We build small robot arms for teaching and hobby use, and want one powered joint that repeats from shoulder to wrist.
Please design a digital metal-gear servo, complete with a fixed and a moving bracket.

1. Volume: 50,000 joints a year.
2. Travel: the moving bracket turns 270 degrees, 135 each way from straight.
3. Torque and speed at 6.8 V: 2.07 N m at stall, with the load 100 mm from the axis. Unloaded, 60 degrees in 0.2 s or less.
4. Holding: 2.5 kg carried at the moving mounting face, for as long as the power is on.
5. Size when straight: at most 72 mm between the two mounting faces, 22 mm wide, and 68 mm along the output axis, screw heads included. The lead is not counted.
6. Mass: at most 100 g with its lead.
7. Mounting: both end faces bolt to our arm plates with four M2.5 screws on a 14 mm circle. The pattern may be turned to any angle, but must be the same at both ends. Nuts 2 mm high and 5 mm across flats, fitted on the inside, must not shorten the travel.
8. Supply: 4.8 to 6.8 V, drawing at most 20 W. The fuse and emergency stop are in our supply, and the arm may sink when power goes.
9. Command: pulses of 500 to 2500 microseconds at 50 to 330 Hz. Our controller has a three-pin header with 0.64 mm square pins at 2.54 mm pitch: ground, supply, signal, with supply in the middle. It sits up to 250 mm from the joint.
10. Environment: indoors and dry. No protection against water is needed.

The designer's answer:

**Loads that set the sizes**

I put the moving mounting face 28 mm from the axis. Holding 2.5 kg there takes 2.5 × 9.81 × 0.028 = 0.69 N m. Stall at 100 mm means a force of 2.07 / 0.1 = 20.7 N. Stall sizes the gears, bearings and brackets; holding sizes the motor's heat.

**Fitting the drive into a 20 mm wide case**

1. **Bracket held on both faces.** The moving bracket is a U, driven by a splined disc in front and carried by a free disc on a rear post. A bracket on the front disc alone would leave the 20.7 N hanging 10 mm behind the lower bearing. With the bearings 8.65 mm apart, that adds 20.7 × 18.65 / 8.65 = 45 N to the lower one, for 245 N of its 295 N rating. With both faces sharing the load it sees about 210 N.

2. **Motor beside the output axis.** A motor in line with the output would occupy the place of the position sensor, which would then need its own gears and read their play. I stand the 16 × 19 mm motor parallel, 19.65 mm away, and put the potentiometer directly under the output gear.

3. **Motor and ratio.** At 6.8 V, with 2.35 ohm in the circuit, the motor draws 2.89 A. It gives 0.00286 × (2.89 − 0.1) = 8.0 mN m. Taking 70% gear efficiency, 2.07 N m needs 370:1. Unloaded speed is then 355 degrees/s.

4. **Four gear stages.** Three stages do not fit, even in a 22 mm case. The last wheel, at module 0.4, could have about 48 teeth, or 5.3:1 on a 9-tooth pinion. The other two stages would need 8.3:1 each, which is 75 teeth and 22.5 mm at module 0.3. Four stages of 9:50, 11:48, 11:48 and 12:42 give 370:1. The output gear is 17.2 mm across and clears the side walls by 0.2 mm.

5. **A bridge over the motor pinion.** The stepped gear turns on the motor's own axis. Placing the two side by side would need a wider or longer case. The deck therefore rises in a bridge over the motor pinion and carries the second pin, and the stepped wheel is a hollow bell that stands over the bridge.

**Keeping the small teeth and pins alive at stall**

6. **Gear materials.** The last mesh carries 2.07 / 0.0084 = 246 N along the teeth. Over 3.9 mm of width the flank pressure is about 1,950 MPa, so the last three meshes are case-hardened 16MnCr5. The motor's mesh carries about 6 N and is brass.

7. **Pins.** The upper gear loads the 2 mm centre pin with 246 N and 90 N on the same side. The rear end takes about 138 N, so bending is 138 × 5.85 / 0.785 = 1,030 MPa. That calls for a hardened bearing-steel pin, held in brass bushes at both ends.

8. **Output bearings.** The last mesh lies between a 6 × 12 × 3 bearing, inside a skirt under the gear, and a 6 × 10 × 2.5 bearing in the front cover. With the bracket's share they take about 210 and 82 N, against static ratings of 295 and 218 N. Each is pressed by one ring only and slides on the other, so no press force passes through the balls.

**Getting 270 degrees past a square case**

9. **Reach of the moving bracket.** Its inside face is 26 mm from the axis. The web's corner then meets the side of the case at 180 − 2 × atan(10 / 26) = 137.9 degrees. At 25 mm it would meet at 136.4. With the end points 1.4 degrees short of the case, a bracket that came out 0.1 mm short would then lose about 0.2 degrees each way.

10. **Mounting pattern.** The four holes are turned 45 degrees to the web's edges. A nut inside the moving web then clears the case by 1.4 mm at 135 degrees. With the holes square to the edges, its corner would have no clearance left.

11. **Lead.** It leaves the end wall and turns sideways. At full travel the web stands 1.3 mm from the case, too little for a 1.4 mm lead. A notch 2 mm deep in each edge leaves 2.7 mm.

12. **Bracket sheet.** The drive torque enters the moving bracket by its front leg alone, and 1.78 N m reaches the web. Across the 14 mm left between the holes, twisting gives 3 × 1780 / (14 × 2²) = 95 MPa, against about 110 MPa shear yield for 5052-H32. Sheet of 1.5 mm would see 170 MPa, so I take 2 mm.

**Control and heat**

13. **Holding current.** Holding 0.687 N m needs at most 0.687 / (370 × 0.00286) = 0.65 A, since gear friction helps to hold. That is about 0.95 W in the motor. The controller allows a stall for 2 seconds, then limits the motor to 0.7 A, and it switches off at 85 °C.

14. **Position and end points.** The potentiometer has a 330 degree track. The 25-tooth spline sets the disc within 7.2 degrees of centre, so 135 degrees of travel stays on the track. There is no internal stop: the controller learns where the web meets the case, turns 135 degrees each way from the middle, and never comes within 1.4 degrees of the case.

15. **Lead and plug.** A 300 mm three-core lead leaves more than 250 mm outside the case. Its plug has sockets at 2.54 mm, with supply in the middle.

**How the pieces are made**

- Case: three mouldings in PA6-GF30, parted at 11 and 27 mm from the rear face. The middle one holds the deck, so the motor, the rear ends of the pins and the lower output bearing are located from one piece. The brass bushes are moulded in. The walls have 0.5 degrees of draft. Both side walls of the middle moulding are pad-printed with the finger warning.
- Brackets: 5052-H32, pierced and bent in progressive dies, with an inside bend radius of 2 mm.
- Output gear: metal injection moulded, because it joins teeth, spline, bearing pocket and hexagon socket in one piece. Its bearing seats are ground.
- Other gears: turned and hobbed. The motor pinion is pressed on its shaft. On the other three pinions the teeth, turned down, sit in a matching broached hole in the wheel and carry the torque.
- Discs: turned 6061-T6, with four M2.5 threads on the 14 mm circle.
- Bought: motor, potentiometer, ball bearings, pins, screws, lead and plug.

**Order of assembly and service**

1. Slide the first gear under the bridge and drop in the centre pin.
2. Screw in the motor with its pinion.
3. Add the second pin, stepped gear, lower bearing, output gear and upper gear, greasing pins, bores and teeth.
4. Fit the front cover with its bearing, and turn the case over.
5. Turn the potentiometer until its tongue drops into the coupler. Screw it down, solder the motor's two wires to the board, then lay in the board and strain relief.
6. Close the rear cover with four long screws from the front.
7. Screw on the fixed bracket. Fit the drive disc at the 1500 microsecond position, then the idler disc, the moving bracket with its eight screws, and the centre screw.
8. Teach the end points through the plug.

For service, the brackets and the drive disc come off first. The four case screws then open both covers.

**Check against the brief**

- Volume: the moulded and stamped pieces suit 50,000 a year; not costed.
- Travel: met, 135 degrees each way. The web meets the case at 137.9 degrees and the controller keeps 1.4 short of that, which leaves 137.9 − 1.4 − 135 = 1.5 to spare. A moving bracket that comes out 0.1 mm short uses up less than 0.2 of it. The lead's run through the notches is to be tested.
- Stall torque: to be tested. The calculation gives 2.07 N m with no margin, and rests on 70% gear efficiency and a cold winding. A warm one gives less, so a higher ratio must be worked out before release. The moving web has the thinnest strength margin; the stress peaks at its holes are still to be added, and may call for thicker sheet.
- Speed: met by calculation, 60 / 355 = 0.17 s against 0.2 s. That counts the motor's own 0.1 A only; with the gears' drag, to be measured, it can draw up to 0.53 A and still keep to 0.2 s.
- Holding 2.5 kg: current met, 0.65 A against the 0.7 A limit. Motor temperature is to be tested.
- Size: met, 65 mm between faces (limit 72), 20 mm wide (22), 60.2 mm over the screw heads (68).
- Mass: met at an estimated 90 g against 100, 60 for the servo with its lead and 30 for brackets, discs and screws.
- Mounting: met at both ends; the nuts clear the case by 1.4 mm at the moving end and 3 mm at the fixed one.
- Supply: to be tested. The calculation gives 6.8 × 2.89 = 19.7 W at stall, only 0.3 W under the limit. A motor 2% under 2.25 ohm, or a reversal at speed, can exceed it, so the controller needs a cap at 20 / 6.8 = 2.94 A, which it lacks so far. At 4.8 V the joint still holds, on 0.65 × 2.35 = 1.5 V.
- Command: plug met. The lead's reach is to be tested at both ends of travel, where the web carries it round the case. The pulse timing rests on the controller's program and is also to be tested.
- Environment: met; there are no seals, so the joint must stay dry.

Trade-offs I accept: play at the output is an estimated 0.9 degrees, still to be measured. There is no brake, so the arm sinks without power.

The closing web can pinch a finger against the case: on one 15 mm thick, caught by the web's edge 12.3 mm from the axis, a stall presses with 2.07 / 0.0123 = 168 N. A warning on both side walls of the case, repeated in the instructions, therefore says to keep fingers out of that gap while the power is on or the arm can still sink. The hazard itself stays open: it needs a guard over the gap or a lower current limit while the web closes, and I have to ask you whether the arm can do with less torque there.

design.py (build123d, millimetres) builds the pieces and their assembly, and ends with product, the parts list, where each made piece names the folder of its shop programs. Its other words: bodies: what moves as one, the first standing still; joins: how the copies of a body hold; joints: a tree, each at 0 in the pose drawn; couples: gears, screws, belts and cables; cables: drawn only; order: each copy with the way it comes from, and how far; show: about six seconds of the product at work; stands: false if it is held, hung or bolted down; mounted: what a wall, door or bench holds; part_of: the larger machine; yearly: how many are made in a year; spec: the ratings, loads, sizes and flows of such a product; drives: what moves each axis; tools: tool points with their payload. Part 1 of 2:

FILE: design.py
"""Dual-shaft digital robot servo, 270 degrees, 370:1, with a fixed and a moving U bracket.

The three case mouldings share the servo's frame: the output axis is z, the rear face z = 0, and the lead leaves toward +x.
"""
import math
from collections import namedtuple

from build123d import *


# Case
case_length, case_width, case_height = 40, 20, 40
axis_to_end = 10
case_x = axis_to_end - case_length / 2
rear_seam, front_seam = 11, 27
corner_r = 1.5
wall, roof = 1.2, 1.5
draft_angle = 0.5
bevel_height, bevel_angle = 1.5, 25
pad_d, pad_height, pad_angle = 13.4, 1.5, 15
rear_inset = (front_seam - rear_seam) * math.tan(math.radians(draft_angle))
rim_wall = 1.1  # at the rear seam and round the gears
spigot_play = 0.05
post_r = 1.9
recess_r, recess_depth = 2.2, 2  # for the heads of the case screws
lead_in = 0.2
crush_rib_count, crush_rib_r, crush, seat_play = 6, 0.6, 0.08, 0.04  # a moulded bearing seat: tight on its ribs, free between them, on the diameter

# Thread-forming screws and their holes
tapping_d, tapping_pilot, tapping_clear = 1.7, 1.4, 1.8
bracket_screw_length, case_screw_length, pot_screw_length = 7, 32, 6  # each has 2 d of full thread in the plastic
pilot_depth, boss_r, boss_floor = 5.6, 1.7, 1
rear_square, rear_square_x = 15, -20.5
corner_span = 2 * (case_x - rear_square_x) + rear_square
corners = [(case_x + i * corner_span / 2, j * rear_square / 2) for i in (-1, 1) for j in (-1, 1)]
rear_holes = [(rear_square_x + i * rear_square / 2, j * rear_square / 2) for i in (-1, 1) for j in (-1, 1)]
hole_circle = 14
front_circle_x = -20
front_holes = [(front_circle_x - hole_circle / 2, 0), (front_circle_x, -hole_circle / 2), (front_circle_x, hole_circle / 2)]

# Gear train: the motor's mesh is brass, the other three are case-hardened steel, and all run in grease
Teeth = namedtuple("Teeth", "module count shift backlash angle", defaults=(0.03, 20))
motor_teeth, first_wheel_teeth = Teeth(0.3, 9, 0.4, 0.01), Teeth(0.3, 50, -0.4)
first_pinion_teeth, stepped_wheel_teeth = Teeth(0.3, 11, 0.4, 0.01), Teeth(0.3, 48, -0.4)
stepped_pinion_teeth, upper_wheel_teeth = Teeth(0.3, 11, 0.4, 0.01), Teeth(0.3, 48, -0.4, 0.02)
upper_pinion_teeth, output_teeth = Teeth(0.4, 12, 0.5, 0.01), Teeth(0.4, 42, -0.5, 0.02)
meshes = [(motor_teeth, first_wheel_teeth), (first_pinion_teeth, stepped_wheel_teeth), (stepped_pinion_teeth, upper_wheel_teeth), (upper_pinion_teeth, output_teeth)]
reduction, gear_efficiency = math.prod(wheel.count / driver.count for driver, wheel in meshes), 0.7  # greased
spline_teeth = Teeth(0.215, 25, 0, 0, 30)  # the 25T servo spline, 5.8 outside
centre_x = -output_teeth.module * (output_teeth.count + upper_pinion_teeth.count) / 2
second_x = centre_x - upper_wheel_teeth.module * (upper_wheel_teeth.count + stepped_pinion_teeth.count) / 2
motor_x = centre_x - motor_teeth.module * (motor_teeth.count + first_wheel_teeth.count) / 2
centre_pin_d, centre_pin_length, second_pin_d, second_pin_length = 2, 13, 1.5, 9
running_play, bush_play = 0.04, 0.02  # on the diameter: a gear on its pin (0.01 less where its wheel is pressed on), a pin in its bush
end_play, gear_edge = 0.05, 0.1
level_gap = 0.35  # between gears that overlap: more than their end play and the mouldings' scatter
press = 0.02  # of a pinion's stub teeth in its wheel, on the diameter; the teeth carry the torque
bush_d, bush_length, bush_boss_d = 3, 2, 5.6
motor_pinion_length, motor_pinion_bore = 2.5, 0.985
first_wheel_width, first_pinion_length, first_pinion_edge = 0.8, 2.75, 0.3  # the long chamfer passes under the output gear
stepped_wheel_width, stepped_stub, stepped_pinion_length = 1.3, 2, 4.65
bell_mouth_d, bell_mouth_depth, bell_room_d, bell_room_depth = 8, 1.5, 5, 3.5
bell_step_d, bell_step_height, bell_top_d = 10, 2.6, 7.4
bell_height = bell_room_depth + stepped_stub
upper_wheel_width, upper_pinion_length = 2.2, 6.55

# Output gear, its bearings and the coupler
# The last mesh lies between the bearings. Of its 260 N at stall the lower one takes 200 and the upper one 60.
bearing_bore, bearing_d, bearing_width = 6, 10, 2.5  # MR106, above the gear
lower_bearing_d, lower_bearing_width = 12, 3  # MR126, in the gear's skirt
skirt_d, skirt_height, output_width = 15, 1.6, 3.9
output_top = skirt_height + output_width
output_hub_d, output_hub_top, output_seat_top, output_length = 6.5, 8.7, 11.6, 16.5
bearing_slip = 0.01  # each bearing is pressed to the case by one ring, and the gear slides into the other, so that no press goes through the balls
bearing_float = 0.2  # more than the mouldings and the gear scatter together
relief_d, relief_depth = 11, 0.3
socket_z = lower_bearing_width + relief_depth
socket_af, socket_depth = 4, 2.5
centre_thread, centre_core, centre_thread_depth, centre_screw_length = 3, 2.5, 6, 5
spline_length, spline_play = 3.5, 0.02
coupler_length, tongue_thickness = 2.5, 1
slot_lead_in, tongue_lead_in = 0.4, 0.3
coupler_grip = 0.1  # in its socket, and half as much on the tongue, so that the potentiometer has no backlash

# Deck of the middle case and the heights above it
deck_under, deck_top = 25.8, 27.5
motor_face = 24.6
deck_bush_z = 25.7
first_gear_z = deck_bush_z + bush_length + end_play
upper_gear_z = first_gear_z + first_pinion_length + end_play
upper_gear_top = upper_gear_z + upper_pinion_length
cover_bush_z = upper_gear_top + 2 * end_play
stepped_wheel_z = first_gear_z + first_wheel_width + level_gap
stepped_pinion_z = stepped_wheel_z + bell_room_depth
bridge_d, bridge_under, bridge_top, bridge_front = 7, stepped_wheel_z, 30, 0.8
pin_post_d, pin_post_top, second_pin_z = 4, stepped_pinion_z - end_play, 29.9
output_z, output_post_d, output_post_bore, output_post_flat = 29, 7, 3, 2.85
post_rib_length, post_rib_thickness, post_rib_top, post_rib_count = 8.5, 1.6, 28.6, 5
collar_d = 8.4
upper_bearing_z = output_z + output_hub_top + bearing_float
bearing_boss_d, shaft_hole_d = 12.4, 6.5
cradle_play, cradle_wall, cradle_bottom, cradle_reach = 0.1, 1.2, 12, 7.2

# Motor
motor_d, motor_length, motor_shaft_d, motor_shaft_length = 16, 19, 1, 4
motor_pilot_d, motor_pilot_height = 5, 1
motor_screw_d, motor_screw_length, motor_screw_y, motor_screw_seat = 1.6, 3, 5.6, 26
motor_tag_y, motor_tag_length = 3.4, 2
supply_volts, motor_ohms, feed_ohms = 6.8, 2.25, 0.1  # the feed is the bridge and the lead
motor_constant, no_load_amps = 0.00286, 0.1  # N m an ampere, and volts at one radian a second
stall_amps = supply_volts / (motor_ohms + feed_ohms)
stall_torque = motor_constant * (stall_amps - no_load_amps) * reduction * gear_efficiency
no_load_speed = math.degrees((supply_volts - no_load_amps * (motor_ohms + feed_ohms)) / motor_constant) / reduction

# Potentiometer
pot_d, pot_height, pot_shaft_d, pot_bush_length = 12, 5.5, 2, 3
pot_lug_r, pot_lug_angle, pot_lug_thickness = 8.2, 140, 1.2
pot_screw = (pot_lug_r * math.cos(math.radians(pot_lug_angle)), pot_lug_r * math.sin(math.radians(pot_lug_angle)))
pot_tags, pot_tag_length = [(x, -4.8) for x in (-2.2, 0, 2.2)], 1.5
pot_z = deck_under - pot_height
pot_wire_d, pot_loop_x, pot_loop_y, pot_loop_pitch = 0.6, -0.4, 5, 0.8

# Control board and the ribs that trap it
board_z, board_thickness, board_play = 13, 1, 0.15
board_x0, board_x1, board_width = -10, 8.5, 17.1
board_notch_x, board_notch_y, board_notch_r = 5.8, 5.3, 1
rib_xs, rib_thickness, rib_y = (-8.4, 3.4), 1.1, 7.7
lead_pads = [(3.2, y) for y in (2.2, 0, -2.2)]  # ground, supply, signal
motor_pads = [(-7.4, y) for y in (-motor_tag_y, motor_tag_y)]
pot_pads = [(x, -6.6) for x, y in pot_tags]  # ground, wiper, 3.3 V

# Lead, strain relief and plug
core_d, lead_z = 1.4, 8.7
lead_squeeze = 0.2  # the strain relief grips the lead
relief_flange, relief_flange_thickness = (7, 4.6), 1.5
relief_root, relief_tip, relief_nose = (6.4, 3.8), (5.6, 2.9), 4
notch_width, notch_floor = 5.8, 7.2
plug_pitch, plug_size = 2.54, (14, 7.9, 2.6)  # JR servo plug
lead_drop_x = 21.6
lead_coil = [(15, 21, 0, 1), (15, 40, 0, 1), (0, 55, -1, 0), (-50, 55, -1, 0), (-65, 40, 0, -1), (-65, 5, 0, -1), (-50, -10, 1, 0)]  # x, y and heading on the bench
plug_at = (5, -10)

# Discs and idler post
disc_d, disc_thickness, disc_hub_d, disc_edge = 20, 2.5, 9, 0.3
drive_hub_height, idler_hub_height = 2, 1.2
disc_thread, disc_screw_length = 2.5, 5
spline_bore, disc_centre_hole = 5, 3.2
chip_groove_d, chip_groove_width = 6.4, 1  # at the floor of the spline, where the broach runs out
idler_post_d, idler_post_bore, idler_bore, idler_bore_edge = 6, 2.5, 6.2, 0.1
idler_float = 0.3  # takes up the scatter of the bent bracket
drive_disc_z = output_z + output_length - spline_length
front_face = drive_disc_z + drive_hub_height + disc_thickness
idler_disc_z = -pad_height - idler_float
rear_face = idler_disc_z - idler_hub_height - disc_thickness
idler_post_end = rear_face + 0.1  # ends inside its disc, so that the bracket slides on unsprung

# Brackets
sheet, bracket_width = 2, 20
bend_r = sheet  # the tightest bend that the alloy bears
edge_r = 0.3  # the outer edges are rolled by the die and tumbled
fixed_web_x, fixed_leg_end, fixed_leg_r = -37, -10.3, 2
fixed_span = case_height + 0.2  # slides over the case; the front screws spring its leg down
rear_hole_d, front_hole_d = 2, 2.2  # the front holes also take up the scatter of the bends
moving_web_x = 28
moving_span = front_face - rear_face
window_d, disc_hole_d, spare_hole_d, spare_hole_angle = 8, 2.7, 3, 45
web_hole_d, web_hole_grid = 3, (8, 24)
web_circle_turn = 45  # keeps nuts inside the web clear of the case at the ends of travel
cable_notch_depth, cable_notch_floor, cable_notch_r = 2, 5, 1  # in both edges of the moving web: 2.7 mm stay open for the lead at the ends of travel
cable_notch_y = lead_z - rear_face - moving_span / 2

# The joint is bolted to the arm by its fixed web, this high above the bench
axis_height = 45
travel = 270


def pitch_r(teeth):
    return teeth.module * teeth.count / 2


def tip_r(teeth):
    return pitch_r(teeth) + teeth.module * (1 + teeth.shift)


def root_r(teeth):
    return tip_r(teeth) - 2.25 * teeth.module


def half_tooth(teeth, r):
    """Degrees from the middle of an involute tooth to its flank at radius r."""
    angle = math.radians(teeth.angle)
    base = pitch_r(teeth) * math.cos(angle)
    thickness = teeth.module * (math.pi / 2 + 2 * teeth.shift * math.tan(angle)) - teeth.backlash
    there = math.acos(base / max(r, base))
    return math.degrees(thickness / (2 * pitch_r(teeth)) + math.tan(angle) - angle - math.tan(there) + there)


def polar(r, degrees):
    return r * math.cos(math.radians(degrees)), r * math.sin(math.radians(degrees))


def tooth_gaps(teeth, z):
    """All the gaps of a gear, sketched at height z; a tooth points along +x."""
    half_pitch, root, outside = 180 / teeth.count, root_r(teeth), tip_r(teeth) + 0.08 * teeth.module
    radii = [root + 0.3 * teeth.module + (outside - root - 0.3 * teeth.module) * k / 5 for k in range(6)]
    gaps = [half_pitch - half_tooth(teeth, r) for r in radii]
    with BuildSketch() as gap:
        with BuildLine():
            for side in (-1, 1):
                Spline([polar(r, side * a) for r, a in zip(radii, gaps)])
            ThreePointArc(polar(radii[0], -gaps[0]), (root, 0), polar(radii[0], gaps[0]))
            Line(polar(outside, -gaps[-1]), (outside + teeth.module, 0))
            Line(polar(outside, gaps[-1]), (outside + teeth.module, 0))
        make_face()
    with BuildSketch(Plane.XY.offset(z)) as ring:
        with PolarLocations(0, teeth.count, half_pitch):
            add(gap.sketch)
    return ring.sketch


def toothed_hole(teeth, inner, outer, play):
    """Corners of a broached hole that takes these teeth between two radii; its own teeth are bevelled to clear the round roots."""
    foot = max(inner, root_r(teeth) + 0.3 * teeth.module)
    flank = [(r, half_tooth(teeth, r) + math.degrees(play / r)) for r in (foot, (foot + outer) / 2, outer)]
    if inner < foot:
        flank.insert(0, (inner, (flank[0][1] + 180 / teeth.count) / 2))
    tooth = [*[(r, -a) for r, a in flank], (outer, 0), *flank[::-1]]
    return [polar(r, a + k * 360 / teeth.count) for k in range(teeth.count) for r, a in tooth]


def seat_pilot(teeth):
    """The stock drill that opens a wheel for the broach."""
    return math.ceil(20 * root_r(teeth) + teeth.module) / 10


def pinion_seat(teeth):
    return toothed_hole(teeth, seat_pilot(teeth) / 2, pitch_r(teeth), 0)


def spline_socket():
    return toothed_hole(spline_teeth, spline_bore / 2, tip_r(spline_teeth) + spline_play, spline_play / 2)


def section(points):
    """A half section (radius, height) to revolve about z."""
    with BuildSketch(Plane.XZ) as half:
        with BuildLine():
            Polyline(points, close=True)
        make_face()
    return half.sketch


def drafted(sketch, height, angle=draft_angle):
    """The sketch extruded up or down, narrowing by the draft as it goes."""
    prisms = []
    for face in sketch.faces():
        with BuildPart() as prism:
            extrude(face, height, dir=(0, 0, 1))
            draft(prism.faces().filter_by(lambda f: abs(f.normal_at().Z) < 0.5), Plane.XY.offset(face.center().Z), math.copysign(angle, height))
        prisms.append(prism.part)
    return prisms


def crush_ribs(z, crest_d, outward):
    """Round ribs whose crests lie on this diameter: outward on a post, else inward in a bore."""
    with BuildSketch(Plane.XY.offset(z)) as ribs:
        with PolarLocations(crest_d / 2 + (-crush_rib_r if outward else crush_rib_r), crush_rib_count, 180 / crush_rib_count):
            Circle(crush_rib_r)
    return ribs.sketch


def corner_holes(d, z0, z1, mouth=0):
    """The four corner holes, each cored by two drafted pins that meet halfway at diameter d."""
    end = d / 2 + (z1 - z0) / 2 * math.tan(math.radians(draft_angle))
    top = [(end, z1 - mouth), (end + mouth, z1)] if mouth else [(end, z1)]
    with BuildPart() as pins:
        revolve(section([(0, z0), (end, z0), (d / 2, (z0 + z1) / 2), *top, (0, z1)]))
    return [Location(corner) * pins.part for corner in corners]


def case_outline(z, inset):
    with BuildSketch(Plane.XY.offset(z)) as outline:
        with Locations((case_x, 0)):
            RectangleRounded(case_length - 2 * inset, case_width - 2 * inset, corner_r)
    return outline.sketch


def corner_pads(z, r, places=corners):
    """Round the case screws at radius r, and run out past the two nearest walls."""
    reach = 8
    with BuildSketch(Plane.XY.offset(z)) as pads:
        with Locations([(x + math.copysign(reach / 2 - r, x - case_x), y + math.copysign(reach / 2 - r, y)) for x, y in places]):
            RectangleRounded(reach, reach, r)
    return pads.sketch


def room_outline(z, inset, post):
    """The inside of the case, between its four corner posts."""
    with BuildSketch(Plane.XY.offset(z)) as room:
        with Locations((case_x, 0)):
            Rectangle(case_length - 2 * inset, case_width - 2 * inset)
        add(corner_pads(0, post), mode=Mode.SUBTRACT)
        fillet(room.vertices().filter_by(lambda v: abs(abs(v.Y) - case_width / 2 + inset) < 1e-6 or abs(abs(v.X - case_x) - case_length / 2 + inset) < 1e-6), 0.5)
    return room.sketch


def wall_bosses(z, places):
    """Screw bosses, each run into the nearest wall."""
    with BuildSketch(Plane.XY.offset(z)) as bosses:
        for x, y in places:
            way = Vector(0, math.copysign(1, y)) if y else Vector(-1, 0)
            with Locations(Vector(x, y) + way * boss_r):
                SlotCenterToCenter(2 * boss_r, 2 * boss_r, rotation=90 if y else 0)
        add(case_outline(0, wall / 2 + rear_inset), mode=Mode.INTERSECT)
    return bosses.sketch


def board_ribs(z, outer_y):
    with BuildSketch(Plane.XY.offset(z)) as ribs:
        with Locations([(x, side * (rib_y + outer_y) / 2) for x in rib_xs for side in (-1, 1)]):
            Rectangle(rib_thickness, outer_y - rib_y)
    return ribs.sketch


def bush_room():
    """What a moulded-in bush and the mould's pin in it keep free."""
    with BuildPart() as room:
        Cylinder(bush_d / 2, bush_length, align=(Align.CENTER, Align.CENTER, Align.MIN))
        chamfer(room.edges().filter_by(GeomType.CIRCLE), gear_edge)
    return room.part


def make_front_cover():
    ceiling, bearing_top = case_height - roof, upper_bearing_z + bearing_width
    with BuildPart() as cover:
        add(drafted(case_outline(front_seam, 0), case_height - bevel_height - front_seam))
        add(drafted(cover.faces().sort_by(Axis.Z)[-1], bevel_height, bevel_angle))
        with BuildSketch(Plane.XY.offset(case_height)):
            Circle(pad_d / 2)
        extrude(amount=pad_height, taper=pad_angle)
        fillet(cover.edges().sort_by(Axis.Z)[-1], 0.5)
        with BuildPart(mode=Mode.SUBTRACT):
            # The gear room, less all that hangs from its ceiling
            add(drafted(room_outline(front_seam, rim_wall, post_r), ceiling - front_seam))
            add(drafted(corner_pads(ceiling, recess_r + wall), -(recess_depth + wall - roof)), mode=Mode.SUBTRACT)
            add(drafted(wall_bosses(ceiling, front_holes), -(pilot_depth + boss_floor - roof)), mode=Mode.SUBTRACT)
            with BuildSketch(Plane.XY.offset(ceiling)):
                Circle(bearing_boss_d / 2)
                with Locations((second_x / 2, 0)):
                    Rectangle(-second_x, wall)
                with Locations((centre_x, 0)):
                    Rectangle(wall, case_width - wall)
            extrude(amount=upper_bearing_z - ceiling, mode=Mode.SUBTRACT)
            with BuildSketch(Plane.XY.offset(ceiling)):
                with Locations((centre_x, 0), (second_x, 0)):
                    Circle(bush_boss_d / 2)
            extrude(amount=cover_bush_z + lead_in - ceiling, taper=draft_angle, mode=Mode.SUBTRACT)
        # Seat of the upper bearing; its ribs grip the outer ring, and its shoulder touches that ring only
        seat = (bearing_d + seat_play) / 2
        revolve(section([(0, upper_bearing_z), (seat + 0.3, upper_bearing_z), (seat, upper_bearing_z + 0.3), (seat, bearing_top), (seat - 0.5, bearing_top),
                         (seat - 0.7, bearing_top + 0.2), (shaft_hole_d / 2, bearing_top + 0.2), (shaft_hole_d / 2, case_height + pad_height), (0, case_height + pad_height)]), mode=Mode.SUBTRACT)
        extrude(crush_ribs(bearing_top, bearing_d - crush, outward=False), 0.4 - bearing_width)
        with Locations([(x, 0, cover_bush_z) for x in (centre_x, second_x)]):
            add(bush_room(), mode=Mode.SUBTRACT)
        add(drafted(corner_pads(case_height, recess_r), -recess_depth, 2), mode=Mode.SUBTRACT)
        add(corner_holes(tapping_clear, front_seam, case_height - recess_depth), mode=Mode.SUBTRACT)
        with Locations([(x, y, case_height) for x, y in front_holes]):
            CounterSinkHole(tapping_pilot / 2, tapping_pilot / 2 + lead_in, pilot_depth, 90)
    return cover.part


def make_middle_case():
    cradle_r = motor_d / 2 + cradle_play
    with BuildPart() as case:
        add(drafted(case_outline(front_seam, 0), rear_seam - front_seam))
        # The deck stands proud as the spigot of the front cover
        add(drafted(room_outline(front_seam, rim_wall + spigot_play, post_r + spigot_play), deck_top - front_seam, 5))
        with BuildPart(mode=Mode.SUBTRACT):
            # The room under the deck, less the motor's cradle and pads, the board's ribs and the potentiometer's boss
            add(drafted(room_outline(rear_seam, rear_inset + rim_wall, post_r), deck_under - rear_seam))
            with BuildSketch(Plane.XY.offset(deck_under), mode=Mode.PRIVATE) as cradle:
                with Locations((motor_x, 0)):
                    Circle(cradle_r + cradle_wall)
                    with Locations((cradle_reach - cradle_wall, 0)):
                        Rectangle(motor_d, case_width, align=(Align.MIN, Align.CENTER), mode=Mode.INTERSECT)
                        Rectangle(cradle_wall, case_width, align=(Align.MIN, Align.CENTER))
                    Circle(cradle_r, mode=Mode.SUBTRACT)
            add(drafted(cradle.sketch, cradle_bottom - deck_under), mode=Mode.SUBTRACT)
            with BuildSketch(Plane.XY.offset(deck_under)):
                with Locations((motor_x, 0)):
                    Circle(bridge_d / 2 + 0.5)
                    Rectangle(bush_boss_d, case_width)
                with Locations((centre_x, 0)):
                    Circle(bush_boss_d / 2)
            extrude(amount=motor_face - deck_under, mode=Mode.SUBTRACT)
            add(drafted(board_ribs(deck_under, case_width / 2), board_z + board_thickness + board_play - deck_under), mode=Mode.SUBTRACT)
            with BuildSketch(Plane.XY.offset(deck_under)):
                with Locations(pot_screw):
                    Circle(boss_r)
            extrude(amount=pot_lug_thickness - pot_height, taper=draft_angle, mode=Mode.SUBTRACT)
        # Bridge over the motor pinion, open toward the first wheel, with the post of the second pin
        with BuildSketch(Plane.XY.offset(deck_top)):
            with Locations((motor_x, 0)):
                Circle(bridge_d / 2)
                with Locations((bridge_front, 0)):
                    Rectangle(bridge_d, bridge_d, align=(Align.MIN, Align.CENTER), mode=Mode.SUBTRACT)
        extrude(amount=bridge_top - deck_top, taper=1)
        with BuildSketch(Plane.XY.offset(bridge_under)):
            with Locations((second_x, 0)):
                Circle(pin_post_d / 2)
        extrude(amount=pin_post_top - bridge_under, taper=draft_angle)
        with Locations((motor_x, 0)):
            add(pinion_room(), mode=Mode.SUBTRACT)
        with Locations((second_x, 0, pin_post_top)):
            CounterSinkHole(second_pin_d / 2, second_pin_d / 2 + lead_in, pin_post_top - second_pin_z, 90)
        with Locations([(motor_x, side * motor_screw_y, deck_top) for side in (-1, 1)]):
            CounterBoreHole(motor_screw_d / 2 + 0.1, motor_screw_d + 0.15, deck_top - motor_screw_seat)
        with Locations((centre_x, 0, deck_bush_z)):
            add(bush_room(), mode=Mode.SUBTRACT)
        # Hollow post for the lower bearing, with a collar and ribs against the 200 N of a stall and crush ribs for the inner ring; the potentiometer's bush and shaft pass through it
        with BuildPart():
            with BuildSketch(Plane.XY.offset(deck_top), mode=Mode.PRIVATE) as ribs:
                Circle(collar_d / 2)
                with PolarLocations((post_rib_length + output_post_bore / 2) / 2, post_rib_count, -90, 180, endpoint=True):
                    Rectangle(post_rib_length - output_post_bore / 2, post_rib_thickness)
            add(drafted(ribs.sketch, post_rib_top - deck_top, 1))
            seat, shoulder, top = (bearing_bore - seat_play) / 2, output_post_d / 2, output_z + lower_bearing_width
            revolve(section([(0, post_rib_top), (shoulder, post_rib_top), (shoulder, output_z), (seat, output_z), (seat, top - lead_in), (seat - lead_in, top), (0, top)]))
            extrude(crush_ribs(output_z, bearing_bore + crush, outward=True), lower_bearing_width - 0.4)
            # A flat clears the first wheel
            split(bisect_by=Plane((-output_post_flat, 0, deck_top), z_dir=(1, 0, -math.tan(math.radians(draft_angle)))))
        with Locations(Plane((0, 0, deck_under), z_dir=(0, 0, -1))):
            CounterSinkHole(output_post_bore / 2, output_post_bore / 2 + 0.3, pot_bush_length + lead_in, 90)
            Hole(pot_shaft_d / 2 + lead_in)
        with Locations(Plane((*pot_screw, pot_z + pot_lug_thickness), z_dir=(0, 0, -1))):
            CounterSinkHole(tapping_pilot / 2, tapping_pilot / 2 + lead_in, pot_screw_length - pot_lug_thickness + 0.5, 90)
        add(corner_holes(tapping_clear, rear_seam, front_seam), mode=Mode.SUBTRACT)
    return case.part


def pinion_room():
    """The motor's pilot bore and the room for its pinion under the bridge."""
    pilot = motor_pilot_d / 2
    with BuildPart() as room:
        revolve(section([(0, motor_face), (pilot + 0.3, motor_face), (pilot, motor_face + 0.3), (pilot, motor_face + motor_pilot_height + 0.2), (pilot - 0.2, bridge_under), (0, bridge_under)]))
    return room.part


def make_rear_cover():
    inner_y = case_width / 2 - rear_inset - rim_wall
    with BuildPart() as cover:
        add(drafted(case_outline(rear_seam, rear_inset), bevel_height - rear_seam))
        shoulder = cover.faces().sort_by(Axis.Z)[0]
        add(drafted(shoulder, -bevel_height, bevel_angle))
        # Under the fixed bracket the two corner posts run out through the bevel, and keep 1 mm of wall round its screws
        with BuildSketch(Plane.XY.offset(bevel_height), mode=Mode.PRIVATE) as lands:
            add(corner_pads(0, post_r, rear_holes[:2]))
            add(case_outline(0, rear_inset + (rear_seam - bevel_height) * math.tan(math.radians(draft_angle))), mode=Mode.INTERSECT)
        add(drafted(lands.sketch, -bevel_height))
        with BuildSketch():
            Circle(pad_d / 2)
        extrude(amount=-pad_height, taper=pad_angle)
        fillet(cover.edges().sort_by(Axis.Z)[0], 0.5)
        with BuildPart(mode=Mode.SUBTRACT):
            # The room behind the motor and board, cored down into the pad
            add(drafted(room_outline(rear_seam, rear_inset + wall, post_r), roof - rear_seam))
            with BuildSketch(Plane.XY.offset(roof)):
                Circle(pad_d / 2 - wall)
            extrude(amount=-pad_height, taper=2 * pad_angle)
            add(drafted(wall_bosses(roof, rear_holes[2:]), pilot_depth + boss_floor - roof), mode=Mode.SUBTRACT)
        # Ribs that rise into the middle case, locate it and carry the board
        add(drafted(board_ribs(roof, inner_y + 0.05), board_z - roof))
        # Idler post
        post = idler_post_d / 2
        revolve(section([(0, -pad_height), (post + disc_edge, -pad_height), (post, -pad_height - disc_edge), (post - 0.035, idler_post_end + lead_in), (post - lead_in, idler_post_end), (0, idler_post_end)]))
        with Locations(Plane((0, 0, idler_post_end), z_dir=(0, 0, -1))):
            CounterSinkHole(idler_post_bore / 2, idler_post_bore / 2 + 0.1, -idler_post_end - wall, 90)
        # Notch for the strain relief
        with BuildSketch(Plane.YZ.offset(axis_to_end)):
            with Locations((0, notch_floor)):
                Trapezoid(notch_width, rear_seam - notch_floor, 91, align=(Align.CENTER, Align.MIN))
        extrude(amount=-2 * wall, mode=Mode.SUBTRACT)
        # The corner holes take the case screws from the front and the bracket's screws from the rear
        add(corner_holes(tapping_pilot - 0.04, 0, rear_seam, lead_in), mode=Mode.SUBTRACT)
        with Locations([Plane((x, y, 0), z_dir=(0, 0, -1)) for x, y in rear_holes[2:]]):
            Hole(tapping_pilot / 2, pilot_depth)
        with Locations(rear_holes):
            Cone(tapping_pilot / 2 + lead_in, tapping_pilot / 2 - lead_in, 2 * lead_in, align=(Align.CENTER, Align.CENTER, Align.MIN), mode=Mode.SUBTRACT)
    return cover.part


def make_strain_relief():
    """Its origin is where the lead crosses the outside of the end wall."""
    with BuildPart() as relief:
        with BuildSketch(Plane.YZ):
            RectangleRounded(*relief_flange, 0.4)
        extrude(amount=relief_flange_thickness)
        with BuildSketch(Plane.YZ.offset(relief_flange_thickness)):
            RectangleRounded(*relief_root, 0.6)
        with BuildSketch(Plane.YZ.offset(relief_flange_thickness + relief_nose)):
            RectangleRounded(*relief_tip, 0.6)
        loft()
        with BuildSketch(Plane.YZ):
            with Locations((0, notch_floor - lead_z)):
                Trapezoid(notch_width, rear_seam - notch_floor, 91, align=(Align.CENTER, Align.MIN))
        extrude(amount=-wall - 0.05)
        with BuildSketch(Plane.YZ.offset(-wall - 0.05)):
            RectangleRounded(*relief_flange, 0.4)
        extrude(amount=-1)
        with BuildSketch(Plane.YZ):
            SlotCenterToCenter(2 * core_d, core_d - lead_squeeze)
        extrude(amount=2 * relief_nose, both=True, mode=Mode.SUBTRACT)
    return relief.part


def pinion_outside(teeth, length, stub, top_edge=gear_edge):
    """Over the length stub the teeth are turned down to the pitch circle, to sit in the wheel."""
    tip, seat, edge = tip_r(teeth), pitch_r(teeth) + press / 2, gear_edge
    foot = [(seat - edge, 0), (seat, edge), (seat, stub), (tip, stub)] if stub else [(tip - edge, 0), (tip, edge)]
    return [*foot, (tip, length - top_edge), (tip - top_edge, length)]


def pinion(teeth, bore, length, stub, top_edge=gear_edge):
    with BuildPart() as gear:
        revolve(section([*pinion_outside(teeth, length, stub, top_edge), (bore / 2 + gear_edge, length), (bore / 2, length - gear_edge), (bore / 2, gear_edge), (bore / 2 + gear_edge, 0)]))
        extrude(tooth_gaps(teeth, 0), length, mode=Mode.SUBTRACT)
    return gear.part


def make_motor_pinion():
    return pinion(motor_teeth, motor_pinion_bore, motor_pinion_length, 0)


def make_first_pinion():
    return pinion(first_pinion_teeth, centre_pin_d + running_play, first_pinion_length, first_wheel_width, first_pinion_edge)


def make_stepped_pinion():
    return pinion(stepped_pinion_teeth, second_pin_d + running_play, stepped_pinion_length, stepped_stub)


def make_upper_pinion():
    return pinion(upper_pinion_teeth, centre_pin_d + running_play, upper_pinion_length, upper_wheel_width)


def flat_wheel(teeth, width, pinion_teeth):
    with BuildPart() as wheel:
        with BuildSketch():
            Circle(tip_r(teeth))
            Polygon(pinion_seat(pinion_teeth), align=None, mode=Mode.SUBTRACT)
        extrude(amount=width)
        extrude(tooth_gaps(teeth, 0), width, mode=Mode.SUBTRACT)
    return wheel.part


def make_first_wheel():
    return flat_wheel(first_wheel_teeth, first_wheel_width, first_pinion_teeth)


def make_upper_wheel():
    return flat_wheel(upper_wheel_teeth, upper_wheel_width, upper_pinion_teeth)


def bell_outside():
    tip, step, top = tip_r(stepped_wheel_teeth), bell_step_d / 2, bell_top_d / 2
    return [(tip, 0), (tip, stepped_wheel_width), (step, stepped_wheel_width), (step, bell_step_height - lead_in), (step - lead_in, bell_step_height),
            (top, bell_step_height), (top, bell_height - lead_in), (top - lead_in, bell_height)]


def make_stepped_wheel():
    """A hollow bell that stands over the bridge."""
    with BuildPart() as wheel:
        revolve(section([*bell_outside(), (0, bell_height), (0, bell_room_depth), (bell_room_d / 2, bell_room_depth), (bell_room_d / 2, bell_mouth_depth),
                         (bell_mouth_d / 2, bell_mouth_depth), (bell_mouth_d / 2, 0)]))
        extrude(tooth_gaps(stepped_wheel_teeth, 0), stepped_wheel_width, mode=Mode.SUBTRACT)
        with BuildSketch(Plane.XY.offset(bell_room_depth)):
            Polygon(pinion_seat(stepped_pinion_teeth), align=None)
        extrude(amount=stepped_stub, mode=Mode.SUBTRACT)
    return wheel.part


def output_blank(stock):
    """The output gear without its centre hole, with so much stock on the two bearing seats."""
    tip, skirt, hub, spline = tip_r(output_teeth), skirt_d / 2, output_hub_d / 2, tip_r(spline_teeth)
    seat, pocket = (bearing_bore - bearing_slip) / 2 + stock, (lower_bearing_d + bearing_slip) / 2 - stock
    with BuildPart() as gear:
        revolve(section([(skirt - 0.02, 0), (skirt, skirt_height), (tip, skirt_height), (tip, output_top), (hub + lead_in, output_top), (hub, output_top + lead_in),
                         (hub - 0.02, output_hub_top), (seat, output_hub_top), (seat, output_seat_top), (spline, output_seat_top + 0.3), (spline, output_length - 0.3),
                         (spline - 0.3, output_length), (0, output_length), (0, socket_z), (relief_d / 2, socket_z), (relief_d / 2, lower_bearing_width),
                         (pocket, lower_bearing_width), (pocket, lead_in + stock), (pocket + lead_in + stock, 0)]))
        extrude(tooth_gaps(output_teeth, skirt_height), output_width, mode=Mode.SUBTRACT)
        extrude(tooth_gaps(spline_teeth, output_length), -spline_length - lead_in, mode=Mode.SUBTRACT)
        with BuildSketch(Plane.XY.offset(socket_z)):
            RegularPolygon(socket_af / 2, 6, major_radius=False)
        extrude(amount=socket_depth, mode=Mode.SUBTRACT)
    return gear.part


def make_output_gear():
    with BuildPart() as gear:
        add(output_blank(0))
        with Locations((0, 0, output_length)):
            Hole(centre_core / 2)
            Hole(centre_thread / 2, centre_thread_depth)
    return gear.part


def make_coupler():
    with BuildPart() as coupler:
        with BuildSketch():
            RegularPolygon((socket_af + coupler_grip) / 2, 6, major_radius=False)
        extrude(amount=coupler_length)
        chamfer(coupler.edges().group_by(Axis.Z)[-1], lead_in)
        with BuildSketch():
            Rectangle(pot_shaft_d + 0.1, tongue_thickness - coupler_grip / 2)
        extrude(amount=coupler_length, mode=Mode.SUBTRACT)
        chamfer(coupler.faces().sort_by(Axis.Z)[0].inner_wires()[0].edges(), slot_lead_in)
    return coupler.part


def pin_bush(pin_d):
    """Knurled outside, and moulded in."""
    with BuildPart() as bush:
        with BuildSketch():
            Circle(bush_d / 2)
            Circle((pin_d + bush_play) / 2, mode=Mode.SUBTRACT)
        extrude(amount=bush_length)
        chamfer(bush.edges().filter_by(GeomType.CIRCLE), gear_edge)
    return bush.part


def make_centre_bush():
    return pin_bush(centre_pin_d)


def make_second_bush():
    return pin_bush(second_pin_d)


def disc(hub_height, bore, bore_depth):
    """The hub stands on z = 0; the four tapped holes lie on the 14 mm circle of servo discs."""
    with BuildPart() as part:
        with BuildSketch():
            Circle(disc_hub_d / 2)
        extrude(amount=hub_height)
        with BuildSketch(Plane.XY.offset(hub_height)):
            Circle(disc_d / 2)
        extrude(amount=disc_thickness)
        chamfer(part.edges().filter_by(GeomType.CIRCLE).filter_by(lambda e: e.radius > disc_hub_d / 2 + 1 or e.arc_center.Z < 1e-6), disc_edge)
        with Locations(Plane((0, 0, 0), z_dir=(0, 0, -1))):
            CounterSinkHole(bore / 2, bore / 2 + disc_edge, bore_depth, 90)
        with Locations((0, 0, hub_height + disc_thickness)):
            with PolarLocations(hole_circle / 2, 4):
                Hole(disc_thread / 2)
    return part.part


def make_drive_disc():
    with BuildPart() as part:
        add(disc(drive_hub_height, spline_bore, spline_length))
        Hole(disc_centre_hole / 2)
        with Locations((0, 0, spline_length)):
            Cylinder(chip_groove_d / 2, chip_groove_width, align=(Align.CENTER, Align.CENTER, Align.MAX), mode=Mode.SUBTRACT)
        with BuildSketch():
            Polygon(spline_socket(), align=None)
        extrude(amount=spline_length, mode=Mode.SUBTRACT)
    return part.part


def make_idler_disc():
    with BuildPart() as part:
        add(disc(idler_hub_height, idler_bore, None))
        chamfer(part.edges().filter_by(GeomType.CIRCLE).filter_by(lambda e: abs(e.radius - idler_bore / 2) < 1e-6).sort_by(Axis.Z)[-1], idler_bore_edge)
    return part.part


def web_holes():
    """(x, y, diameter) in either web: the pattern of the discs, and four holes to bolt web to web."""
    return [(0, 0, window_d), *[(*polar(hole_circle / 2, web_circle_turn + a), disc_hole_d) for a in range(0, 360, 90)],
            *[(i * web_hole_grid[0] / 2, j * web_hole_grid[1] / 2, web_hole_d) for i in (-1, 1) for j in (-1, 1)]]


def cable_notch(side):
    """Corners (x, y) of the flared notch in one edge of the moving web, toward the rear leg."""
    edge, floor, mouth = bracket_width / 2, cable_notch_floor / 2, cable_notch_floor / 2 + cable_notch_depth
    return [(side * x, cable_notch_y + y) for x, y in ((edge, mouth), (edge - cable_notch_depth, floor), (edge - cable_notch_depth, -floor), (edge, -mouth))]


# A leg: its length from the outside of the web, the radius of its end, and its holes as (across, from the web, diameter)
Leg = namedtuple("Leg", "length end_r holes")
fixed_rear_leg = Leg(fixed_leg_end - fixed_web_x, fixed_leg_r, [(0, rear_square_x - fixed_web_x, window_d), *[(y, x - fixed_web_x, rear_hole_d) for x, y in rear_holes]])
fixed_front_leg = Leg(front_circle_x + bracket_width / 2 - fixed_web_x, bracket_width / 2,
                      [(0, front_circle_x - fixed_web_x, window_d), *[(y, x - fixed_web_x, front_hole_d) for x, y in front_holes]])
moving_leg = Leg(moving_web_x + bracket_width / 2, bracket_width / 2,
                 [(0, moving_web_x, window_d), *[(u, moving_web_x + v, disc_hole_d) for u, v in (polar(hole_circle / 2, a) for a in range(0, 360, 90))],
                  *[(u, moving_web_x + v, spare_hole_d) for u, v in (polar(hole_circle / 2, side * spare_hole_angle - 90) for side in (-1, 1))]])


def bracket(span, rear_leg, front_leg, notched=False):
    """A U of sheet, span wide inside: the outside of the web lies on z = 0, the rear leg at -y."""
    root = sheet + bend_r
    with BuildPart() as part:
        with BuildSketch(Plane.YZ):
            with Locations((0, root + span / 2)):
                RectangleRounded(span + 2 * sheet, span + 2 * root, root)
                RectangleRounded(span, span + 2 * bend_r, bend_r, mode=Mode.SUBTRACT)
            Rectangle(2 * span, 2 * root, mode=Mode.INTERSECT)
        extrude(amount=bracket_width / 2, both=True)
        for leg, offset in ((rear_leg, span / 2), (front_leg, -span / 2 - sheet)):
            with BuildSketch(Plane.XZ.offset(offset)) as outline:
                with Locations((0, root)):
                    Rectangle(bracket_width, leg.length - root, align=(Align.CENTER, Align.MIN))
                if leg.end_r < bracket_width / 2:
                    fillet(outline.vertices().group_by(Axis.Y)[-1], leg.end_r)
                else:
                    with Locations((0, leg.length - leg.end_r)):
                        Rectangle(bracket_width, leg.end_r, align=(Align.CENTER, Align.MIN), mode=Mode.SUBTRACT)
                        Circle(leg.end_r)
                for u, v, d in leg.holes:
                    with Locations((u, v)):
                        Circle(d / 2, mode=Mode.SUBTRACT)
            extrude(amount=sheet)
        if notched:
            with BuildSketch() as notches:
                for side in (-1, 1):
                    Polygon(cable_notch(side)[::side], align=None)
                fillet(notches.vertices().filter_by(lambda v: abs(v.X) < bracket_width / 2 - 1e-6), cable_notch_r)
            extrude(amount=sheet, mode=Mode.SUBTRACT)
        for x, y, d in web_holes():
            with Locations((x, y, sheet)):
                Hole(d / 2, sheet)
        # The outline and the windows are rounded on the outside of the U
        flats = part.faces().filter_by(lambda f: abs(f.center().Y) > span / 2 + sheet - 1e-6 or f.center().Z < 1e-6)
        bends = part.faces().filter_by(GeomType.CYLINDER).filter_by(lambda f: abs(f.radius - root) < 1e-6 and abs(f.axis_of_rotation.direction.X) > 0.5)
        skin = [edge for face in flats + bends for edge in face.edges()]
        fillet([edge for edge in skin if skin.count(edge) == 1 and not (edge.is_closed and edge.radius < window_d / 2 - 1e-6)], edge_r)
    return part.part


def make_fixed_bracket():
    return bracket(fixed_span, fixed_rear_leg, fixed_front_leg)


def make_moving_bracket():
    return bracket(moving_span, moving_leg, moving_leg, notched=True)


def make_control_board():
    with BuildPart() as board:
        with BuildSketch() as outline:
            with Locations((board_x0, 0)):
                Rectangle(board_x1 - board_x0, 2 * board_notch_y, align=(Align.MIN, Align.CENTER))
                Rectangle(board_notch_x - board_x0, board_width, align=(Align.MIN, Align.CENTER))
            fillet(outline.vertices().filter_by(lambda v: abs(v.X - board_notch_x) < 1e-6 and abs(v.Y) < board_notch_y + 1e-6), board_notch_r)
        extrude(amount=board_thickness)
    return board.part


def make_motor():
    """The can with its magnets and end cap; its front face lies on z = 0."""
    can, bore, pilot = motor_d / 2, motor_shaft_d / 2 + 0.02, motor_pilot_d / 2
    with BuildPart() as motor:
        revolve(section([(bore, motor_pilot_height), (pilot - 0.2, motor_pilot_height), (pilot, motor_pilot_height - 0.2), (pilot, 0), (can - 0.5, 0), (can, -0.5), (can, -motor_length),
                         (2.2, -motor_length), (2, -motor_length - 1), (bore, -motor_length - 1), (bore, 2 - motor_length), (5.6, 2 - motor_length), (5.6, -2.6), (bore, -2.6)]))
        with Locations([(0, side * motor_screw_y) for side in (-1, 1)]):
            Hole(motor_screw_d / 2, 2.3)
        with Locations([(0, side * motor_tag_y, -motor_length) for side in (-1, 1)]):
            Box(1.5, 0.3, motor_tag_length, align=(Align.CENTER, Align.CENTER, Align.MAX))
    return motor.part


def make_motor_rotor():
    with BuildPart() as rotor:
        with BuildSketch(Plane.XY.offset(-motor_length - 0.8)):
            Circle(motor_shaft_d / 2)
        extrude(amount=motor_length + 0.8 + motor_shaft_length)
        with BuildSketch(Plane.XY.offset(-2.7)):
            Circle(5.3)
            with PolarLocations(5, 3):
                Rectangle(5, 1.2, mode=Mode.SUBTRACT)
        extrude(amount=-11)
        with BuildSketch(Plane.XY.offset(-13.7)):
            Circle(1.6)
        extrude(amount=15.8 - motor_length)
    return rotor.part


def make_potentiometer():
    """Its back lies on z = 0."""
    with BuildPart() as pot:
        with BuildSketch():
            Circle(pot_d / 2)
        extrude(amount=pot_height)
        with BuildSketch():
            SlotCenterPoint((pot_screw[0] / 2, pot_screw[1] / 2), pot_screw, 2 * boss_r)
            with Locations(pot_screw):
                Circle(tapping_clear / 2, mode=Mode.SUBTRACT)
        extrude(amount=pot_lug_thickness)
        with BuildSketch(Plane.XY.offset(pot_height)):
            Circle(output_post_bore / 2 - 0.02)
        extrude(amount=pot_bush_length)
        with Locations(pot_tags):
            Box(1, 0.3, pot_tag_length, align=(Align.CENTER, Align.CENTER, Align.MAX))
        revolve(section([(0, 1), (4.1, 1), (4.1, 3), (pot_shaft_d / 2 + 0.02, 3), (pot_shaft_d / 2 + 0.02, pot_height + pot_bush_length), (0, pot_height + pot_bush_length)]), mode=Mode.SUBTRACT)
    return pot.part


def make_wiper():
    """The potentiometer's rotor, shaft and tongue."""
    shoulder = output_z + socket_z - pot_z - 0.1
    with BuildPart() as wiper:
        revolve(section([(0, 1.05), (4, 1.05), (4, 2.95), (pot_shaft_d / 2, 2.95), (pot_shaft_d / 2, shoulder), (0, shoulder)]))
        with BuildSketch(Plane.XY.offset(shoulder)):
            Circle(pot_shaft_d / 2)
            Rectangle(pot_shaft_d, tongue_thickness, mode=Mode.INTERSECT)
        extrude(amount=coupler_length)
        chamfer(wiper.edges().group_by(Axis.Z)[-1].filter_by(Axis.X), tongue_lead_in)
    return wiper.part


def bearing_ring(d, width, outer):
    """The inner ring, or the outer ring with the balls and cage."""
    bore, outside, edge = bearing_bore / 2, d / 2, 0.1
    race = 0.3 * (outside - bore)
    with BuildPart() as ring:
        if outer:
            rim, balls = outside - race, bore + race + 0.03
            revolve(section([(balls, edge), (rim, edge), (rim, 0), (outside - edge, 0), (outside, edge), (outside, width - edge), (outside - edge, width), (rim, width), (rim, width - edge), (balls, width - edge)]))
        else:
            revolve(section([(bore + edge, 0), (bore + race, 0), (bore + race, width), (bore + edge, width), (bore, width - edge), (bore, edge)]))
    return ring.part


def make_bearing_inner():
    return bearing_ring(bearing_d, bearing_width, outer=False)


def make_bearing_outer():
    return bearing_ring(bearing_d, bearing_width, outer=True)


def make_lower_bearing_inner():
    return bearing_ring(lower_bearing_d, lower_bearing_width, outer=False)


def make_lower_bearing_outer():
    return bearing_ring(lower_bearing_d, lower_bearing_width, outer=True)


def gear_pin(d, length):
    with BuildPart() as pin:
        Cylinder(d / 2, length, align=(Align.CENTER, Align.CENTER, Align.MIN))
        chamfer(pin.edges().filter_by(GeomType.CIRCLE), 0.15)
    return pin.part


def make_centre_pin():
    return gear_pin(centre_pin_d, centre_pin_length)


def make_second_pin():
    return gear_pin(second_pin_d, second_pin_length)


def pan_screw(d, length, head_d, head_height, pointed=False):
    """A pan head screw with a cross recess; it bears on z = 0."""
    tip, cone, head = (0.1 * d, 0.8 * d, head_d / 2) if pointed else (0.38 * d, 0.12 * d, head_d / 2)
    with BuildPart() as screw:
        with BuildSketch(Plane.XZ):
            with BuildLine():
                Polyline((0, head_height), (0, -length), (tip, -length), (d / 2, cone - length), (d / 2, 0), (head, 0), (head, 0.4 * head_height))
                ThreePointArc((head, 0.4 * head_height), (0.93 * head, 0.63 * head_height), (0.76 * head, 0.79 * head_height))
                ThreePointArc((0.76 * head, 0.79 * head_height), (0.39 * head, 0.945 * head_height), (0, head_height))
            make_face()
        revolve()
        with BuildPart(mode=Mode.SUBTRACT):
            with BuildSketch(Plane.XY.offset(0.15 * head_height)) as cross:
                Rectangle(head_d, 0.19 * head_d)
                Rectangle(0.19 * head_d, head_d)
                chamfer(cross.vertices().filter_by(lambda v: abs(v.X) + abs(v.Y) < head), 0.1 * head_d)
            extrude(amount=head_height)
            with Locations((0, 0, 0.15 * head_height)):
                Cone(0.2 * head, 0.92 * head, head_height, align=(Align.CENTER, Align.CENTER, Align.MIN), mode=Mode.INTERSECT)
    return screw.part


def make_disc_screw():
    return pan_screw(disc_thread, disc_screw_length, 5, 2.1)


def make_centre_screw():
    return pan_screw(centre_thread, centre_screw_length, 5.6, 2.4)


def make_motor_screw():
    return pan_screw(motor_screw_d, motor_screw_length, 3.2, 1.3)


def make_bracket_screw():
    return pan_screw(tapping_d, bracket_screw_length, 3.2, 1.4, pointed=True)


def make_potentiometer_screw():
    return pan_screw(tapping_d, pot_screw_length, 3.2, 1.4, pointed=True)


def make_case_screw():
    return pan_screw(tapping_d, case_screw_length, 3.2, 1.4, pointed=True)


def make_plug():
    """It lies on z = 0; the lead enters at x = 0. Two bevelled edges key it."""
    length, width, height = plug_size
    with BuildPart() as plug:
        Box(length, width, height, align=(Align.MIN, Align.CENTER, Align.MIN))
        chamfer(plug.edges().filter_by(Axis.X).group_by(Axis.Z)[0], 0.6)
        for x, size, depth in ((0, 1.8, 3), (length, 0.9, -7)):
            with BuildSketch(Plane.YZ.offset(x)):
                with Locations((0, height / 2)):
                    with GridLocations(plug_pitch, 0, 3, 1):
                        Rectangle(size, size)
            extrude(amount=depth, mode=Mode.SUBTRACT)
        with Locations((0.6 * length, 0, height)):
            with GridLocations(0, plug_pitch, 1, 3):
                Box(4, 1.5, 0.8, mode=Mode.SUBTRACT)
    return plug.part


def meshed(turn, teeth, way, other):
    """The angle of a gear that meshes with one standing at turn; way is the direction from that one to it."""
    return way + 180 + (180 - (turn - way) * teeth.count) % 360 / other.count


upper_turn = meshed(0, output_teeth, 180, upper_pinion_teeth)
stepped_turn = meshed(upper_turn, upper_wheel_teeth, 180, stepped_pinion_teeth)
first_turn = meshed(stepped_turn, stepped_wheel_teeth, 0, first_pinion_teeth)
motor_turn = meshed(first_turn, first_wheel_teeth, 180, motor_teeth)

servo = Location((0, 0, axis_height), (-90, 0, 0))
flip = Rotation(180, 0, 0)


def at(x, y, z, turn=0):
    """A place in the servo's frame."""
    return servo * Location((x, y, z), (0, 0, turn))


def point(x, y, z):
    return [x, z, axis_height - y]


def way(x, y, z):
    return [x, z, -y]


def lead_core(k):
    """The way of one core of the 300 mm lead, from its pad to the plug on the bench; k = 0 is the black one."""
    (pad_x, pad_y), side = lead_pads[k], (k - 1) * core_d
    nose = axis_to_end + relief_flange_thickness + relief_nose
    inside = [((pad_x, pad_y, board_z), (0, 0, -1)), ((axis_to_end - 2.4, -side, lead_z), (1, 0, 0)), ((nose, -side, lead_z), (1, 0, 0)),
              ((lead_drop_x + side, lead_drop_x - nose, lead_z), (0, 1, 0)), ((lead_drop_x - 0.7 + side, 16, lead_z), (-0.17, 1, 0)), ((lead_drop_x - 3.6 + side, 28, lead_z), (-0.26, 1, 0))]
    bench = [((x + side * dy, y - side * dx, core_d / 2), (dx, dy, 0)) for x, y, dx, dy in lead_coil]
    entry = ((plug_at[0] + 3, plug_at[1] - (k - 1) * plug_pitch, plug_size[2] / 2), (1, 0, 0))
    mouth = ((plug_at[0], plug_at[1] - (k - 1) * plug_pitch, plug_size[2] / 2), (1, 0, 0))
    return [["frame", point(*p), way(*d)] for p, d in inside] + [["frame", list(p), list(d)] for p, d in (*bench, mouth, entry)]


def motor_wire(k):
    x, y = motor_pads[k]
    low = motor_face - motor_length - 1.3
    return [["frame", point(x, y, board_z), way(0, 0, -1)], ["frame", point(x, y, low + 4), way(0, 0, -1)], ["frame", point(x - 4, y, low), way(-1, 0, 0)], ["frame", point(motor_x + 0.75, y, low), way(-1, 0, 0)]]


def pot_wire(k):
    """About 28 mm of wire folded under the potentiometer: it is soldered at both ends on the bench, and lets the board lie beside the open case."""
    (pad_x, pad_y), (tag_x, tag_y), x, r = pot_pads[k], pot_tags[k], pot_loop_x + (k - 1) * pot_loop_pitch, 3 * pot_wire_d
    low = board_z + board_thickness + r
    high = low + 2 * r
    path = [((pad_x, pad_y, low - r), (0, 0, 1)), ((pad_x, pad_y + r, low), (0, 1, 0)), ((x, 0, low), (0, 1, 0)), ((x, pot_loop_y, low), (0, 1, 0)), ((x, pot_loop_y + r, low + r), (0, 0, 1)),
            ((x, pot_loop_y, high), (0, -1, 0)), ((tag_x, tag_y, high), (0, -1, 0))]
    return [["frame", point(*p), way(*d)] for p, d in path]

if __name__ == "__main__":
    centre_bush = make_centre_bush()
    bracket_screw, case_screw, disc_screw, motor_screw = make_bracket_screw(), make_case_screw(), make_disc_screw(), make_motor_screw()
    disc_holes = [polar(hole_circle / 2, a) for a in range(0, 360, 90)]
    assembly = Compound(children=[
        servo * make_middle_case(),  # Middle case-1
        servo * make_front_cover(),  # Front cover-1
        servo * make_rear_cover(),  # Rear cover-1
        servo * Location(Plane((fixed_web_x, 0, fixed_span / 2), (0, 1, 0), (1, 0, 0))) * make_fixed_bracket(),  # Fixed bracket-1
        servo * Location(Plane((moving_web_x, 0, rear_face + moving_span / 2), (0, -1, 0), (-1, 0, 0))) * make_moving_bracket(),  # Moving bracket-1
        at(0, 0, drive_disc_z) * make_drive_disc(),  # Drive disc-1
        at(0, 0, idler_disc_z) * flip * make_idler_disc(),  # Idler disc-1
        at(0, 0, output_z) * make_output_gear(),  # Output gear-1
        at(0, 0, output_z + socket_z) * make_coupler(),  # Coupler-1
        at(0, 0, upper_bearing_z) * make_bearing_inner(),  # Bearing inner-1
        at(0, 0, upper_bearing_z) * make_bearing_outer(),  # Bearing outer-1
        at(0, 0, output_z) * make_lower_bearing_inner(),  # Lower bearing inner-1
        at(0, 0, output_z) * make_lower_bearing_outer(),  # Lower bearing outer-1
        at(centre_x, 0, upper_gear_top, upper_turn) * flip * make_upper_pinion(),  # Upper pinion-1
        at(centre_x, 0, upper_gear_top, upper_turn) * flip * make_upper_wheel(),  # Upper wheel-1
        at(second_x, 0, stepped_pinion_z, stepped_turn) * make_stepped_pinion(),  # Stepped pinion-1
        at(second_x, 0, stepped_wheel_z, stepped_turn) * make_stepped_wheel(),  # Stepped wheel-1
        at(centre_x, 0, first_gear_z, first_turn) * make_first_pinion(),  # First pinion-1
        at(centre_x, 0, first_gear_z, first_turn) * make_first_wheel(),  # First wheel-1
        at(motor_x, 0, motor_face + motor_shaft_length - motor_pinion_length, motor_turn) * make_motor_pinion(),  # Motor pinion-1
        at(motor_x, 0, motor_face) * make_motor(),  # Motor-1
        at(motor_x, 0, motor_face) * make_motor_rotor(),  # Motor rotor-1
        at(centre_x, 0, deck_bush_z) * make_centre_pin(),  # Centre pin-1
        at(second_x, 0, second_pin_z) * make_second_pin(),  # Second pin-1
        *[at(centre_x, 0, z) * centre_bush for z in (deck_bush_z, cover_bush_z)],  # Centre bush
        at(second_x, 0, cover_bush_z) * make_second_bush(),  # Second bush-1
        at(0, 0, pot_z) * make_potentiometer(),  # Potentiometer-1
        at(0, 0, pot_z) * make_wiper(),  # Wiper-1
        at(0, 0, board_z) * make_control_board(),  # Control board-1
        at(axis_to_end - rear_inset, 0, lead_z) * make_strain_relief(),  # Strain relief-1
        Location((*plug_at, 0)) * make_plug(),  # Plug-1
        *[at(motor_x, side * motor_screw_y, motor_screw_seat) * motor_screw for side in (-1, 1)],  # Motor screw
        *[at(x, y, case_height - recess_depth) * case_screw for x, y in corners],  # Case screw
        *[at(x, y, -sheet, turn) * flip * bracket_screw for (x, y), turn in zip(rear_holes, (10, 55, 45, 0))],  # Bracket screw
        *[at(x, y, fixed_span + sheet) * bracket_screw for x, y in front_holes],  # Bracket screw
        at(*pot_screw, pot_z) * flip * make_potentiometer_screw(),  # Potentiometer screw-1
        *[at(x, y, rear_face - sheet, turn) * flip * disc_screw for (x, y), turn in zip(disc_holes, (45, 45, 20, 75))],  # Disc screw
        *[at(x, y, front_face + sheet) * disc_screw for x, y in disc_holes],  # Disc screw
        at(0, 0, front_face) * make_centre_screw(),  # Centre screw-1
    ])


def copies(name, first, last):
    return [f"{name}-{n}" for n in range(first, last + 1)]


def put(names, side, distance=25):
    return {"put": names if isinstance(names, list) else [names], "from": side, "travel": distance}


def hinge(name, body, x):
    return {"name": name, "type": "hinge", "on": "frame", "moves": body, "at": point(x, 0, output_z), "axis": [0, 1, 0]}


def tapped(d, pitch, x, y, z0, z1):
    return {"male": False, "d": d, "pitch": pitch, "from": [x, y, z0], "to": [x, y, z1]}


front, rear = [0, 1, 0], [0, -1, 0]
nylon = {"material": "PA6-GF30", "finish": "#232326 plastic"}
steel = {"material": "case-hardening steel 16MnCr5", "finish": "steel"}
brass = {"material": "brass C360", "finish": "brass"}
motor_name = "brushed DC motor 16 x 19, three-pole, 6.8 V, 2.25 ohm, 2.86 mN m/A: 21900 rpm at 0.1 A, 8 mN m at 2.9 A"
pot_name = "position potentiometer 12 mm, 5k linear, 330 deg track, no stop, tongue shaft, fixing lug"
bearing_name = "ball bearing MR106, 6 x 10 x 2.5, greased, 218 N static"
lower_bearing_name = "ball bearing MR126, 6 x 12 x 3, greased, 295 N static"

product = {
    "name": "Dual-shaft robot servo, 270 degrees, with two U brackets",
    "yearly": 50000,
    "pieces": {
        "Middle case": {"folder": "middle_case", **nylon},  # pad-printed on both side walls: keep fingers out of the gap between web and case
        "Front cover": {"folder": "front_cover", **nylon},
        "Rear cover": {"folder": "rear_cover", **nylon},
        "Fixed bracket": {"folder": "fixed_bracket", "material": "aluminium 5052-H32", "finish": "aluminium"},
        "Moving bracket": {"folder": "moving_bracket", "material": "aluminium 5052-H32", "finish": "aluminium"},
        "Drive disc": {"folder": "drive_disc", "material": "aluminium 6061-T6", "finish": "aluminium"},
        "Idler disc": {"folder": "idler_disc", "material": "aluminium 6061-T6", "finish": "aluminium"},
        "Output gear": {"folder": "output_gear", **steel},
        "Upper pinion": {"folder": "upper_pinion", **steel},
        "Upper wheel": {"folder": "upper_wheel", **steel},
        "Stepped pinion": {"folder": "stepped_pinion", **steel},
        "Stepped wheel": {"folder": "stepped_wheel", **steel},
        "First pinion": {"folder": "first_pinion", **steel},
        "First wheel": {"folder": "first_wheel", **brass},
        "Motor pinion": {"folder": "motor_pinion", **brass},
        "Centre bush": {"folder": "centre_bush", **brass},
        "Second bush": {"folder": "second_bush", **brass},
        "Coupler": {"folder": "coupler", "material": "acetal (POM)", "finish": "white plastic"},
        "Strain relief": {"folder": "strain_relief", "material": "TPE", "finish": "black rubber"},
        "Control board": {"folder": "control_board", "material": "FR4", "finish": "green plastic"},
        "Motor": {"bought": motor_name, "material": "steel", "finish": "zinc steel", "grams": 12,
                  "threads": [tapped(motor_screw_d, 0.35, 0, side * motor_screw_y, 0, -2.3) for side in (-1, 1)]},
        "Motor rotor": {"bought": motor_name, "material": "steel", "finish": "copper", "grams": 5},
        "Potentiometer": {"bought": pot_name, "material": "plastic", "finish": "#2d5a3c plastic", "grams": 1.2},
        "Wiper": {"bought": pot_name, "material": "steel", "finish": "steel", "grams": 0.5},
        "Bearing inner": {"bought": bearing_name, "material": "steel", "finish": "steel", "grams": 0.2},
        "Bearing outer": {"bought": bearing_name, "material": "steel", "finish": "steel", "grams": 0.4},
        "Lower bearing inner": {"bought": lower_bearing_name, "material": "steel", "finish": "steel", "grams": 0.4},
        "Lower bearing outer": {"bought": lower_bearing_name, "material": "steel", "finish": "steel", "grams": 0.9},
        "Centre pin": {"bought": "hardened ground steel pin 2 x 13, 60 HRC", "material": "bearing steel 100Cr6", "finish": "steel", "grams": 0.32},
        "Second pin": {"bought": "hardened ground steel pin 1.5 x 9, 60 HRC", "material": "bearing steel 100Cr6", "finish": "steel", "grams": 0.12},
        "Plug": {"bought": "JR servo plug, 3 sockets at 2.54 mm, 3 A, crimped on a 300 mm lead", "material": "plastic", "finish": "black plastic", "grams": 0.5},
        # The screws in metal (motor, disc and centre screws) go in with thread-locker
        "Motor screw": {"bought": "ISO7045 M1.6x3"},
        "Case screw": {"bought": "TAPPING 1.7x32", "finish": "blackened steel"},
        "Bracket screw": {"bought": "TAPPING 1.7x7", "finish": "chrome"},
        "Potentiometer screw": {"bought": "TAPPING 1.7x6", "finish": "chrome"},
        "Disc screw": {"bought": "ISO7045 M2.5x5", "finish": "chrome"},
        "Centre screw": {"bought": "ISO7045 M3x5", "finish": "chrome"},
    },
    "bodies": {
        "frame": ["Middle case-1"],
        "link": ["Moving bracket-1", "Drive disc-1", "Idler disc-1", "Output gear-1", "Coupler-1", "Wiper-1", "Bearing inner-1", "Lower bearing outer-1", "Centre screw-1", *copies("Disc screw", 1, 8)],
        "upper gear": ["Upper pinion-1", "Upper wheel-1"],
        "stepped gear": ["Stepped pinion-1", "Stepped wheel-1"],
        "first gear": ["First pinion-1", "First wheel-1"],
        "rotor": ["Motor rotor-1", "Motor pinion-1"],
    },
    "joins": [
        ["Upper pinion-1", "Upper wheel-1", "press"], ["Stepped pinion-1", "Stepped wheel-1", "press"], ["First pinion-1", "First wheel-1", "press"], ["Motor pinion-1", "Motor rotor-1", "press"],
        ["Middle case-1", "Centre bush-1", "overmould"], ["Front cover-1", "Centre bush-2", "overmould"], ["Front cover-1", "Second bush-1", "overmould"],
        ["Coupler-1", "Output gear-1", "press"], ["Coupler-1", "Wiper-1", "press"], ["Bearing outer-1", "Front cover-1", "press"], ["Lower bearing inner-1", "Middle case-1", "press"],
    ],
